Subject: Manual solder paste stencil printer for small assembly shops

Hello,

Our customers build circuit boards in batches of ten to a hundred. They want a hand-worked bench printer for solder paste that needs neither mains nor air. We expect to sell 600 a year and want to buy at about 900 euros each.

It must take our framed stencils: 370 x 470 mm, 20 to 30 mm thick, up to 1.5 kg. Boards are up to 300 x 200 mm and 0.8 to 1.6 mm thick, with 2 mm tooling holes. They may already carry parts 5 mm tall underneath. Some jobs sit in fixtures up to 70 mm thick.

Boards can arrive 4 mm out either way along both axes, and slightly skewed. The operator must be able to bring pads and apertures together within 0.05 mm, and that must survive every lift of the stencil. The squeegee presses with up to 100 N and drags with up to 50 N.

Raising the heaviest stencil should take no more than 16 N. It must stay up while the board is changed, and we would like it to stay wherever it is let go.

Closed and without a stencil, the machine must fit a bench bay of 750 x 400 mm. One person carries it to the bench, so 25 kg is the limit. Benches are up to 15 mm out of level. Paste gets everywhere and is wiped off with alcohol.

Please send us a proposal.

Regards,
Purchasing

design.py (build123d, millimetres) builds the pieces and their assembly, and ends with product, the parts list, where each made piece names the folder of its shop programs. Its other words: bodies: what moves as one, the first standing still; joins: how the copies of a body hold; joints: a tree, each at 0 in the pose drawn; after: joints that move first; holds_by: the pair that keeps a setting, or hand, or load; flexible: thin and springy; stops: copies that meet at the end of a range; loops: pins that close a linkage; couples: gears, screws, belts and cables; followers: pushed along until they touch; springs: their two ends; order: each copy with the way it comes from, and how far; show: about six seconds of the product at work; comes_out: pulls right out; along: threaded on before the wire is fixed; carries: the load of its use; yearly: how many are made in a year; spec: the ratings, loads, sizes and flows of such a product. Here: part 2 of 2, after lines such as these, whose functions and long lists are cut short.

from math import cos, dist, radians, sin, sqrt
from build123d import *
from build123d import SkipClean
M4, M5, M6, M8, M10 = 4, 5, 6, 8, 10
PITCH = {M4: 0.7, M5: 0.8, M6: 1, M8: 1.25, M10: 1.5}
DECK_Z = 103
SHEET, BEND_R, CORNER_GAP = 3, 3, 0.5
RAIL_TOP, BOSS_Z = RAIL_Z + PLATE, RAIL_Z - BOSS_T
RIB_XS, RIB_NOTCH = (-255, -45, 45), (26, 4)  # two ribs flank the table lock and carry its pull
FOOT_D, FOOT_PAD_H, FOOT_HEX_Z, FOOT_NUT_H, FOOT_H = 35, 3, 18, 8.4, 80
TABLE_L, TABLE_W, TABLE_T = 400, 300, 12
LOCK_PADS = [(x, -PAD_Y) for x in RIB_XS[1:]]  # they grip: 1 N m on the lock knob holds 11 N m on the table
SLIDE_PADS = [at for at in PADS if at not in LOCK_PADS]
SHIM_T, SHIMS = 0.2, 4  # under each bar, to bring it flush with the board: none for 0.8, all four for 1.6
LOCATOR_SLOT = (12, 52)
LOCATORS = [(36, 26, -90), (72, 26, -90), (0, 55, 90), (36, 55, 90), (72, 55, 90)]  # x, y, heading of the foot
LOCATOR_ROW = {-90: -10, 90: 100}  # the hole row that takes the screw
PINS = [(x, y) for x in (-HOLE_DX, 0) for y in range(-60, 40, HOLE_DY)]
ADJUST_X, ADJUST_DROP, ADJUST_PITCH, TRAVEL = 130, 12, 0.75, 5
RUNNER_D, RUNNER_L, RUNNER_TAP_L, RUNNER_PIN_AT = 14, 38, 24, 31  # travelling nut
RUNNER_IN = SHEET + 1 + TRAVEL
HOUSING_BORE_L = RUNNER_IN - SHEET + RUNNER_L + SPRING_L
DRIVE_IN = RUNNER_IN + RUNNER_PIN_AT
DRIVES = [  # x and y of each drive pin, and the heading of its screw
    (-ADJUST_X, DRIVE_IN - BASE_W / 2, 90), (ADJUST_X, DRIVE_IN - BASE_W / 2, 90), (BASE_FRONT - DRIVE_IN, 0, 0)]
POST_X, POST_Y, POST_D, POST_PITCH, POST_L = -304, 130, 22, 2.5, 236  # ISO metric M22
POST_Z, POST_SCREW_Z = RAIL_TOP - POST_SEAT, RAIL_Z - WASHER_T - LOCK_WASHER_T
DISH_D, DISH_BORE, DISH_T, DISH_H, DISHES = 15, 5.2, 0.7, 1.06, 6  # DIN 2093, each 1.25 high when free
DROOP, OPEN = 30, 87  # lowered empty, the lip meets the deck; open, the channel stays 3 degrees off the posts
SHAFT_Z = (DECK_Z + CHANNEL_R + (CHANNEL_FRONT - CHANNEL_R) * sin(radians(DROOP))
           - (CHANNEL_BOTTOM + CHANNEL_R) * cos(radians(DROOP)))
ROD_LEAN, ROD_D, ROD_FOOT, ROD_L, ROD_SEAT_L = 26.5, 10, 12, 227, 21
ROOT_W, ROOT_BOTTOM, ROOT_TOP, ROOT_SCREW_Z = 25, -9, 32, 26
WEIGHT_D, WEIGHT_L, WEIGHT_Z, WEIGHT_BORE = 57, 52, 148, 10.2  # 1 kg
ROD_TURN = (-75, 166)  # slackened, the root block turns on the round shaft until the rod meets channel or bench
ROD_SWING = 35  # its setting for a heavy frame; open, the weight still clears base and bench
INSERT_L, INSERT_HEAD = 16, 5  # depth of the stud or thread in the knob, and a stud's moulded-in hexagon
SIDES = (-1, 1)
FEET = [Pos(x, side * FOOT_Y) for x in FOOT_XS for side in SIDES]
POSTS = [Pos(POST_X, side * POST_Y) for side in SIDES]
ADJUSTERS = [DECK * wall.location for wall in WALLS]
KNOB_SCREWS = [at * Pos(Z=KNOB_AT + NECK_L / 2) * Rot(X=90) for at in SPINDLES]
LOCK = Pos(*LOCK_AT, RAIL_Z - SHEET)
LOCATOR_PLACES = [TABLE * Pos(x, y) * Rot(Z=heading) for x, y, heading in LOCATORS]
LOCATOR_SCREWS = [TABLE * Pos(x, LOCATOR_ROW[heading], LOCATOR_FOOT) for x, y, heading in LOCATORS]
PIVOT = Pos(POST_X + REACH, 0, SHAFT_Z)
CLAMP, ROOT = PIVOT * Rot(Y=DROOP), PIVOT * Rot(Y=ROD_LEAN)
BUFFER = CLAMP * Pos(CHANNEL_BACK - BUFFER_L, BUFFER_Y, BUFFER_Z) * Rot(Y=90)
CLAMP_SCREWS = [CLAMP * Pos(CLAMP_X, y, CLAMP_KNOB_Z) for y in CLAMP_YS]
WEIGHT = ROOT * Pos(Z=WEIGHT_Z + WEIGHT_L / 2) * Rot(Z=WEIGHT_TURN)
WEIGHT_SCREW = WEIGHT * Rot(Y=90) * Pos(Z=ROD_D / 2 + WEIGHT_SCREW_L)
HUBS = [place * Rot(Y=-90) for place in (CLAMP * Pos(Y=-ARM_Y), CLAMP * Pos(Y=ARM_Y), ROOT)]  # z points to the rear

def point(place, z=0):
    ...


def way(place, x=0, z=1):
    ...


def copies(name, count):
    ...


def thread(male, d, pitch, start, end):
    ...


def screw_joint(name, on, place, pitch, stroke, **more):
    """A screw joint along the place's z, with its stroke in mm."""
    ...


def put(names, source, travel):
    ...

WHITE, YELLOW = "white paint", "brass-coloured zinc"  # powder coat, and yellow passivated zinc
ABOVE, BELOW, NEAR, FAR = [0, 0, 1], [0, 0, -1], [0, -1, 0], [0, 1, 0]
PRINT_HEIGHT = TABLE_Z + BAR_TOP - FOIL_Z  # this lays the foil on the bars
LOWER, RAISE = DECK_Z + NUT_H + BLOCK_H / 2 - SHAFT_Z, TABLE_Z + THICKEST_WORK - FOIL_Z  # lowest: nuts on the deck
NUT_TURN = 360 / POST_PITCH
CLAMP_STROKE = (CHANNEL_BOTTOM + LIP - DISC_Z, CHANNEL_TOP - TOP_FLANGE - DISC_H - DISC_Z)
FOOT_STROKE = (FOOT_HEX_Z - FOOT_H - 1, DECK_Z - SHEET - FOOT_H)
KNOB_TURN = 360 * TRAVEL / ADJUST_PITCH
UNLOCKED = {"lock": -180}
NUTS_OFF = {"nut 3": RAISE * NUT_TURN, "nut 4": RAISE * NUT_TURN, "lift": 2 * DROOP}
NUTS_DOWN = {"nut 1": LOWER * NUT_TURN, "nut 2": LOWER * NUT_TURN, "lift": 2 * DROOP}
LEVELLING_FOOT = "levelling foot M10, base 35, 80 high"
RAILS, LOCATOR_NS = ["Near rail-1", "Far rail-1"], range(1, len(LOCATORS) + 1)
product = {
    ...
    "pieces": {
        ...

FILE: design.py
        "Drive pin": {"bought": "ISO2338 8x22"},
        "Foot": {"bought": LEVELLING_FOOT, "finish": "zinc steel", "material": "steel", "grams": 70,
                 "threads": [thread(True, M10, PITCH[M10], [0, 0, FOOT_HEX_Z], [0, 0, FOOT_H])]},
        "Foot pad": {"bought": LEVELLING_FOOT, "finish": "black rubber", "material": "rubber", "grams": 4},
        "Foot nut": {"bought": "ISO4032 M10"},
        "Bar screw": {"bought": "ISO10642 M4x25", "finish": "stainless steel"},
        "Locating pin": {"bought": "ISO2338 2x6"},
        "Locator washer": {"bought": "ISO7089 M4", "finish": "stainless steel"},
        "Locator screw": {"bought": "ISO4762 M4x16", "finish": "stainless steel"},
        "Flange screw": {"bought": "ISO4762 M4x16", "finish": "stainless steel"},
        "Thrust washer": {"bought": "NYLON M8"},
        "Knob set screw": {"bought": "ISO4026 M4x8"},
        "Post washer": {"bought": "ISO7089 M8"},
        "Post lock washer": {"bought": "lock washer DIN 127 M8", "finish": "zinc steel", "material": "steel", "grams": 2},
        "Post screw": {"bought": "ISO4762 M8x25", "finish": "stainless steel"},
        "Bearing outer ring": {"bought": "BEARING 608"},
        "Bearing inner ring": {"bought": "BEARING 608"},
        "Disc spring": {"bought": "disc spring DIN 2093 15 x 5.2 x 0.7", "finish": "steel", "material": "spring steel", "grams": 0.8},
        "Brake screw": {"bought": "ISO4762 M5x25"},
        "Anchor washer": {"bought": "ISO7089 M4", "finish": "stainless steel"},
        "Anchor screw": {"bought": "ISO4762 M4x20"},
        "Stop pin": {"bought": "ISO2338 6x20"},
        "Shaft nut": {"bought": "ISO7040 M8", "finish": YELLOW},
        "Shaft set screw": {"bought": "ISO4026 M8x8"},
        "Web screw": {"bought": "ISO4762 M5x16", "finish": "blackened steel"},
        "Dowel": {"bought": "ISO2338 6x20"},
        "Dowel set screw": {"bought": "ISO4026 M5x6", "finish": "blackened steel"},
        "Rod screw": {"bought": "ISO4762 M4x12", "finish": "stainless steel"},
    },
    "bodies": {
        "frame": ["Base-1"],
        "table": ["Table-1", "Lock stud-1", "Lock plate-1", *copies("Bar", 2), *copies("Bar shim", 2 * SHIMS),
                  *copies("Bar screw", 4), *copies("Support pin", len(PINS)), *copies("Locator washer", len(LOCATORS))],
        **{f"locator {n}": [f"Locator-{n}", f"Locating pin-{n}"] for n in LOCATOR_NS},
        **{f"locator screw {n}": [f"Locator screw-{n}"] for n in LOCATOR_NS},
        "lock": ["Lock knob-1"],
        **{f"knob {n}": [f"Adjuster screw-{n}", f"Adjuster knob-{n}", f"Knob set screw-{n}"] for n in (1, 2, 3)},
        **{f"runner {n}": [f"Travelling nut-{n}", f"Drive pin-{n}"] for n in (1, 2, 3)},
        **{f"nut {n}": [f"Height nut-{n}"] for n in (1, 2, 3, 4)},
        "blocks": [*copies("Pivot block", 2), *copies("Bearing outer ring", 4), "Brake shoe-1", "Brake screw-1",
                   *copies("Disc spring", DISHES), "Anchor washer-1", "Anchor screw-1"],
        "clamp": ["Shaft-1", "Channel-1", "Stop pin-1", "Buffer-1", *copies("Shaft set screw", 2),
                  *copies("Web screw", 4), *copies("Arm", 2), *copies("Dowel", 2), *copies("Dowel set screw", 2),
                  *copies("Bearing inner ring", 4), "Near spacer-1", "Far spacer-1", *copies("Shaft nut", 2)],
        **{f"clamp screw {n}": [f"Clamp screw-{n}", f"Clamp knob-{n}", f"Pressure disc-{n}", f"Snap ring-{n}"] for n in (1, 2, 3, 4)},
        "rod": ["Root block-1", "Rod-1", "Rod screw-1"],
        "root screw": ["Shaft set screw-3"],
        **{f"foot {n}": [f"Foot-{n}", f"Foot pad-{n}"] for n in (1, 2, 3, 4)},
        **{f"foot nut {n}": [f"Foot nut-{n}"] for n in (1, 2, 3, 4)},
        "weight": ["Weight-1"],
        "weight screw": ["Weight screw-1", "Weight knob-1"],
    },
    "joins": [
        # MIG stitches; the tray's own four corners are welded and dressed as well
        *[[part, "Base-1", "weld"] for part in copies("Rib", len(RIB_XS)) + RAILS],
        *[[rail, rib, "weld"] for rail in RAILS for rib in copies("Rib", len(RIB_XS))],
        *[[boss, rail, "weld"] for boss, rail in zip(copies("Foot boss", 4), 2 * RAILS)],
        *[[pad, "Base-1", "snap"] for pad in copies("Slide pad", len(SLIDE_PADS))],
        *[[pad, "Base-1", "glue"] for pad in copies("Lock pad", len(LOCK_PADS))],  # epoxy, on the bare seats
        *[[f"Drive pin-{n}", f"Travelling nut-{n}", "press"] for n in (1, 2, 3)],
        *[[f"Bush-{n}", f"Flange-{n}", "press"] for n in (1, 2, 3)],  # sold oversize for an H7 bore
        *[[f"Locating pin-{n}", f"Locator-{n}", "glue"] for n in LOCATOR_NS],  # retaining compound
        *[[pin, "Table-1", "rests"] for pin in copies("Support pin", len(PINS))],
        ["Stop pin-1", "Channel-1", "press"],
        ["Buffer-1", "Stop pin-1", "press"],
        *[[f"Snap ring-{n}", f"Clamp screw-{n}", "snap"] for n in (1, 2, 3, 4)],
    ],
    "joints": [
        *[{"name": f"knob {n}", "type": "hinge", "on": "frame", "moves": f"knob {n}", "at": point(at), "axis": way(at),
           "range": [-KNOB_TURN, KNOB_TURN], "after": UNLOCKED} for n, at in enumerate(ADJUSTERS, 1)],
        *[{"name": f"runner {n}", "type": "slide", "on": "frame", "moves": f"runner {n}", "at": point(at, -DRIVE_IN),
           "axis": way(at), "range": [-TRAVEL, TRAVEL]} for n, at in enumerate(ADJUSTERS, 1)],
        {"name": "table", "type": "turn-slide", "on": "runner 1", "moves": "table", "at": [*DRIVES[0][:2], DECK_Z + 3],
         "axis": [1, 0, 0], "about": ABOVE, "holds_by": ["Lock plate-1", "Near rail-1"]},
        screw_joint("lock", "table", LOCK, PITCH[M6], (-INSERT_L, 0), comes_out=True),
        # The lower nuts are turned together, not one after the other, and run off the top once the head is off
        screw_joint("nut 1", "frame", POSTS[0], POST_PITCH, (LOWER, RAISE), after={**NUTS_OFF, "nut 2": LOWER * NUT_TURN}),
        screw_joint("nut 2", "frame", POSTS[1], POST_PITCH, (LOWER, RAISE), after={**NUTS_OFF, "nut 1": RAISE * NUT_TURN}),
        *[screw_joint(f"nut {n}", "frame", at, POST_PITCH, (LOWER, POST_Z + POST_L - SHAFT_Z), comes_out=True, after=NUTS_DOWN)
          for n, at in enumerate(POSTS, 3)],
        {"name": "height", "type": "slide", "on": "frame", "moves": "blocks", "at": point(POSTS[0], SHAFT_Z), "axis": ABOVE,
         "range": [LOWER, RAISE]},
        # The low end of the swing shifts with the height that is set
        {"name": "lift", "type": "hinge", "on": "blocks", "moves": "clamp", "at": point(PIVOT), "axis": NEAR,
         "range": [0, DROOP + OPEN], "holds_by": ["Brake shoe-1", "Shaft-1"]},
        {"name": "rod", "type": "hinge", "on": "clamp", "moves": "rod", "at": point(PIVOT), "axis": NEAR,
         "range": list(ROD_TURN), "after": {"root screw": 180}, "holds_by": ["Shaft set screw-3", "Shaft-1"]},
        screw_joint("root screw", "rod", HUBS[2], PITCH[M8], (0, ROOT_W / 2), comes_out=True),
        *[screw_joint(f"clamp screw {n}", "clamp", at, PITCH[M8], CLAMP_STROKE) for n, at in enumerate(CLAMP_SCREWS, 1)],
        {"name": "weight", "type": "slide", "on": "rod", "moves": "weight", "at": point(WEIGHT), "axis": way(WEIGHT),
         "range": [ROOT_TOP - WEIGHT_Z, ROD_FOOT + ROD_L - WEIGHT_Z], "comes_out": True,
         "after": {"weight screw": 360}, "holds_by": ["Weight screw-1", "Rod-1"]},
        screw_joint("weight screw", "weight", WEIGHT_SCREW, PITCH[M6], (0, WEIGHT_D / 2), comes_out=True),
        *[screw_joint(f"foot {n}", "frame", at, PITCH[M10], FOOT_STROKE, comes_out=True) for n, at in enumerate(FEET, 1)],
        *[screw_joint(f"foot nut {n}", f"foot {n}", at, PITCH[M10], (0, BOSS_Z - FOOT_HEX_Z - FOOT_NUT_H))
          for n, at in enumerate(FEET, 1)],  # run up against the boss, it locks the foot
        *[screw_joint(f"locator screw {n}", "table", at, PITCH[M4], (0, TABLE_T), comes_out=True)
          for n, at in enumerate(LOCATOR_SCREWS, 1)],
        # Locators also swing about their screws; they, the bars and the support pins move to other holes
        *[{"name": f"locator {n}", "type": "slide", "on": "table", "moves": f"locator {n}", "at": point(at), "axis": way(at, 1, 0),
           "range": [abs(LOCATOR_ROW[heading] - y) - end for end in reversed(LOCATOR_SLOT)],
           "after": {f"locator screw {n}": 180}, "holds_by": [f"Locator washer-{n}", f"Locator-{n}"]}
          for n, at, (x, y, heading) in zip(LOCATOR_NS, LOCATOR_PLACES, LOCATORS)],
    ],
    "stops": [
        {"joint": "lift", "at": 0, "between": ["Channel-1", "Base-1"]},
        {"joint": "lift", "at": DROOP + OPEN, "between": ["Buffer-1", "Height nut-4"]},
        *[{"joint": f"runner {n}", "at": side * TRAVEL, "between": [f"Drive pin-{n}", f"Adjuster housing-{n}"]}
          for n in (1, 2, 3) for side in SIDES],
    ],
    "loops": [
        {"type": "slot", "between": ["table", f"runner {n}"], "at": [*DRIVES[n - 1][:2], DECK_Z + 3], "axis": ABOVE, "along": along}
        for n, along in ((2, [1, 0, 0]), (3, [0, 1, 0]))],
    "couples": [
        {"follows": f"runner {n}", "drive": f"knob {n}", "ratio": -ADJUST_PITCH / 360,
         "between": [f"Travelling nut-{n}", f"Adjuster screw-{n}"]} for n in (1, 2, 3)],
    # Each block sits on its own lower nut, and the upper nut pinches it there
    "followers": [{"joint": "height", "between": ["Pivot block-1", "Height nut-1"], "toward": -1}],
    "springs": [
        {"copy": f"Spring-{n}", "from": ["frame", point(at, -SHEET - HOUSING_BORE_L)],
         "to": [f"runner {n}", point(at, -RUNNER_IN - RUNNER_L)]} for n, at in enumerate(ADJUSTERS, 1)],
    "order": [
        {"put": ["Base-1"]},
        put(copies("Rib", len(RIB_XS)), BELOW, 60),
        put(RAILS, BELOW, 20),
        put(copies("Foot boss", 4), BELOW, 10),  # the weldment is then machined, deburred and coated
        *[step for n in (1, 2, 3, 4) for step in (
            {"group": f"foot {n}", "steps": [{"put": [f"Foot-{n}", f"Foot pad-{n}"]}, put([f"Foot nut-{n}"], ABOVE, 70)]},
            put([f"@foot {n}"], BELOW, 30))],
        put(copies("Slide pad", len(SLIDE_PADS)) + copies("Lock pad", len(LOCK_PADS)), ABOVE, 10),
        *[step for n, at in enumerate(ADJUSTERS, 1) for step in (
            {"group": f"housing {n}", "steps": [  # on the bench: the drive pin shuts nut and spring in
                {"put": [f"Adjuster housing-{n}"]},
                put([f"Spring-{n}"], way(at), 70),
                put([f"Travelling nut-{n}"], way(at), 50),
                put([f"Drive pin-{n}"], ABOVE, 20)]},
            {"put": [f"@housing {n}"], "path": [[0, 0, -10], way(at, z=-85 if n < 3 else -5), [0, 0, -50]]},
            put([f"Adjuster screw-{n}"], way(at), 30),
            {"group": f"flange {n}", "steps": [{"put": [f"Flange-{n}"]}, put([f"Bush-{n}"], way(at, z=-1), 10)]},
            put([f"@flange {n}"], way(at), 30),
            put([f"Flange screw-{2 * n - 1}", f"Flange screw-{2 * n}"], way(at), 20),
            put([f"Thrust washer-{n}"], way(at), 25),
            put([f"Adjuster knob-{n}"], way(at), 25),  # pushed home on its washer, it leaves no end float
            put([f"Knob set screw-{n}"], way(KNOB_SCREWS[n - 1]), 15))],
        put(["Table-1"], ABOVE, 20),
        put(["Lock stud-1"], BELOW, 70),
        put(["Lock plate-1"], BELOW, 20),
        put(["Lock knob-1"], BELOW, 20),
        put(copies("Post", 2), ABOVE, 50),
        put(copies("Post washer", 2), BELOW, 10),
        put(copies("Post lock washer", 2), BELOW, 10),
        put(copies("Post screw", 2), BELOW, 26),
        put(["Height nut-1", "Height nut-2"], ABOVE, 160),
        {"group": "near block", "steps": [  # the anchor screw is tightened last, once the shoe has centred on the shaft
            {"put": ["Pivot block-1"]},
            put(["Bearing outer ring-1", "Bearing inner ring-1"], FAR, 10),
            *[put([name], FAR, 25) for name in ("Anchor washer-1", "Brake shoe-1", "Anchor screw-1")],
            *[put([name], ABOVE, 30) for name in (*copies("Disc spring", DISHES), "Brake screw-1")],
        ]},
        {"group": "far block", "steps": [
            {"put": ["Pivot block-2"]}, put(["Bearing outer ring-2", "Bearing inner ring-2"], NEAR, 10)]},
        {"group": "channel", "steps": [
            {"put": ["Channel-1"]}, *[put([name], way(BUFFER, z=-1), 15) for name in ("Stop pin-1", "Buffer-1")]]},
        {"group": "head", "steps": [
            {"put": ["Shaft-1"]},
            put(["Root block-1"], NEAR, 180),
            put(["Arm-1"], NEAR, 100),
            put(["Arm-2"], FAR, 100),
            put(copies("Dowel", 2), way(CLAMP, 1, 0), 15),
            put(["@channel"], way(CLAMP, 1, 0), 20),
            put(copies("Web screw", 4), way(CLAMP, 1, 0), 50),
            put(copies("Dowel set screw", 2), way(CLAMP), 10),
            *[put([f"Shaft set screw-{n}"], way(at), 15) for n, at in enumerate(HUBS, 1)],
            *[put(names, NEAR, 65) for names in (
                ["@near block"], ["Near spacer-1"], ["Bearing outer ring-3", "Bearing inner ring-3"], ["Shaft nut-1"])],
            *[put(names, FAR, 50) for names in (
                ["@far block"], ["Far spacer-1"], ["Bearing outer ring-4", "Bearing inner ring-4"], ["Shaft nut-2"])],
            *[put([f"Clamp screw-{n}", f"Clamp knob-{n}"], way(CLAMP), 45) for n in (1, 2, 3, 4)],
            *[{"put": [f"Pressure disc-{n}", f"Snap ring-{n}"], "path": [way(CLAMP, 0, -10), way(CLAMP, 30, 0)]} for n in (1, 2, 3, 4)],
        ]},
        put(["@head"], ABOVE, 200),
        put(["Height nut-3", "Height nut-4"], ABOVE, 100),
        put(["Rod-1"], way(ROOT), 30),
        put(["Rod screw-1"], way(HUBS[2]), 15),
        put(["Weight-1"], way(ROOT), 100),
        put(["Weight screw-1", "Weight knob-1"], way(WEIGHT_SCREW), 30),
        *[put([shim], ABOVE, 20) for shim in copies("Bar shim", 2 * SHIMS)],
        put(copies("Bar", 2), ABOVE, 20),
        put(copies("Bar screw", 4), ABOVE, 30),
        *[step for n in LOCATOR_NS for step in (
            {"group": f"locator {n}", "steps": [{"put": [f"Locator-{n}"]}, put([f"Locating pin-{n}"], ABOVE, 10)]},
            put([f"@locator {n}"], ABOVE, 20))],
        put(copies("Locator washer", len(LOCATORS)), ABOVE, 20),
        put(copies("Locator screw", len(LOCATORS)), ABOVE, 20),
        put(copies("Support pin", len(PINS)), ABOVE, 10),
    ],
    "show": [
        {"move": {"lift": DROOP, **{f"clamp screw {n}": 7 * 360 for n in (1, 2, 3, 4)}, "root screw": 180, **UNLOCKED}, "seconds": 1},
        {"move": {"rod": ROD_SWING, **{f"nut {n}": PRINT_HEIGHT * NUT_TURN for n in (1, 2, 3, 4)}}, "seconds": 0.8},
        {"move": {"knob 1": KNOB_TURN, "knob 2": KNOB_TURN}, "seconds": 0.8},
        {"move": {"knob 1": 0, "knob 3": KNOB_TURN / 2}, "seconds": 0.8},
        {"move": {"lock": 0, "root screw": 0}, "seconds": 0.3},
        {"move": {"lift": DROOP + OPEN}, "seconds": 1.2},
        {"move": {"lift": DROOP}, "seconds": 1.2},
    ],
    "carries": [{"on": ["Table-1"], "newtons": 100}],  # squeegee
    "spec": {
        "size": [570, 350, 407],
        "grams": 23300,
        "mates": [["Table-1", "M4"], ["Channel-1", "stencil frame 370 x 470"], ["Locating pin-1", "board tooling pin 2"]],
        "work": [{"drive": f"knob {n}", "by": "finger", "out": f"runner {n}", "travel": 2 * TRAVEL, "newtons": 15} for n in (1, 2, 3)],
        "loads": [{"on": "Table-1", "newtons": 50, "way": [1, 0, 0]},
                  {"joint": "lift", "newton_metres": 7.6}],
    },
}
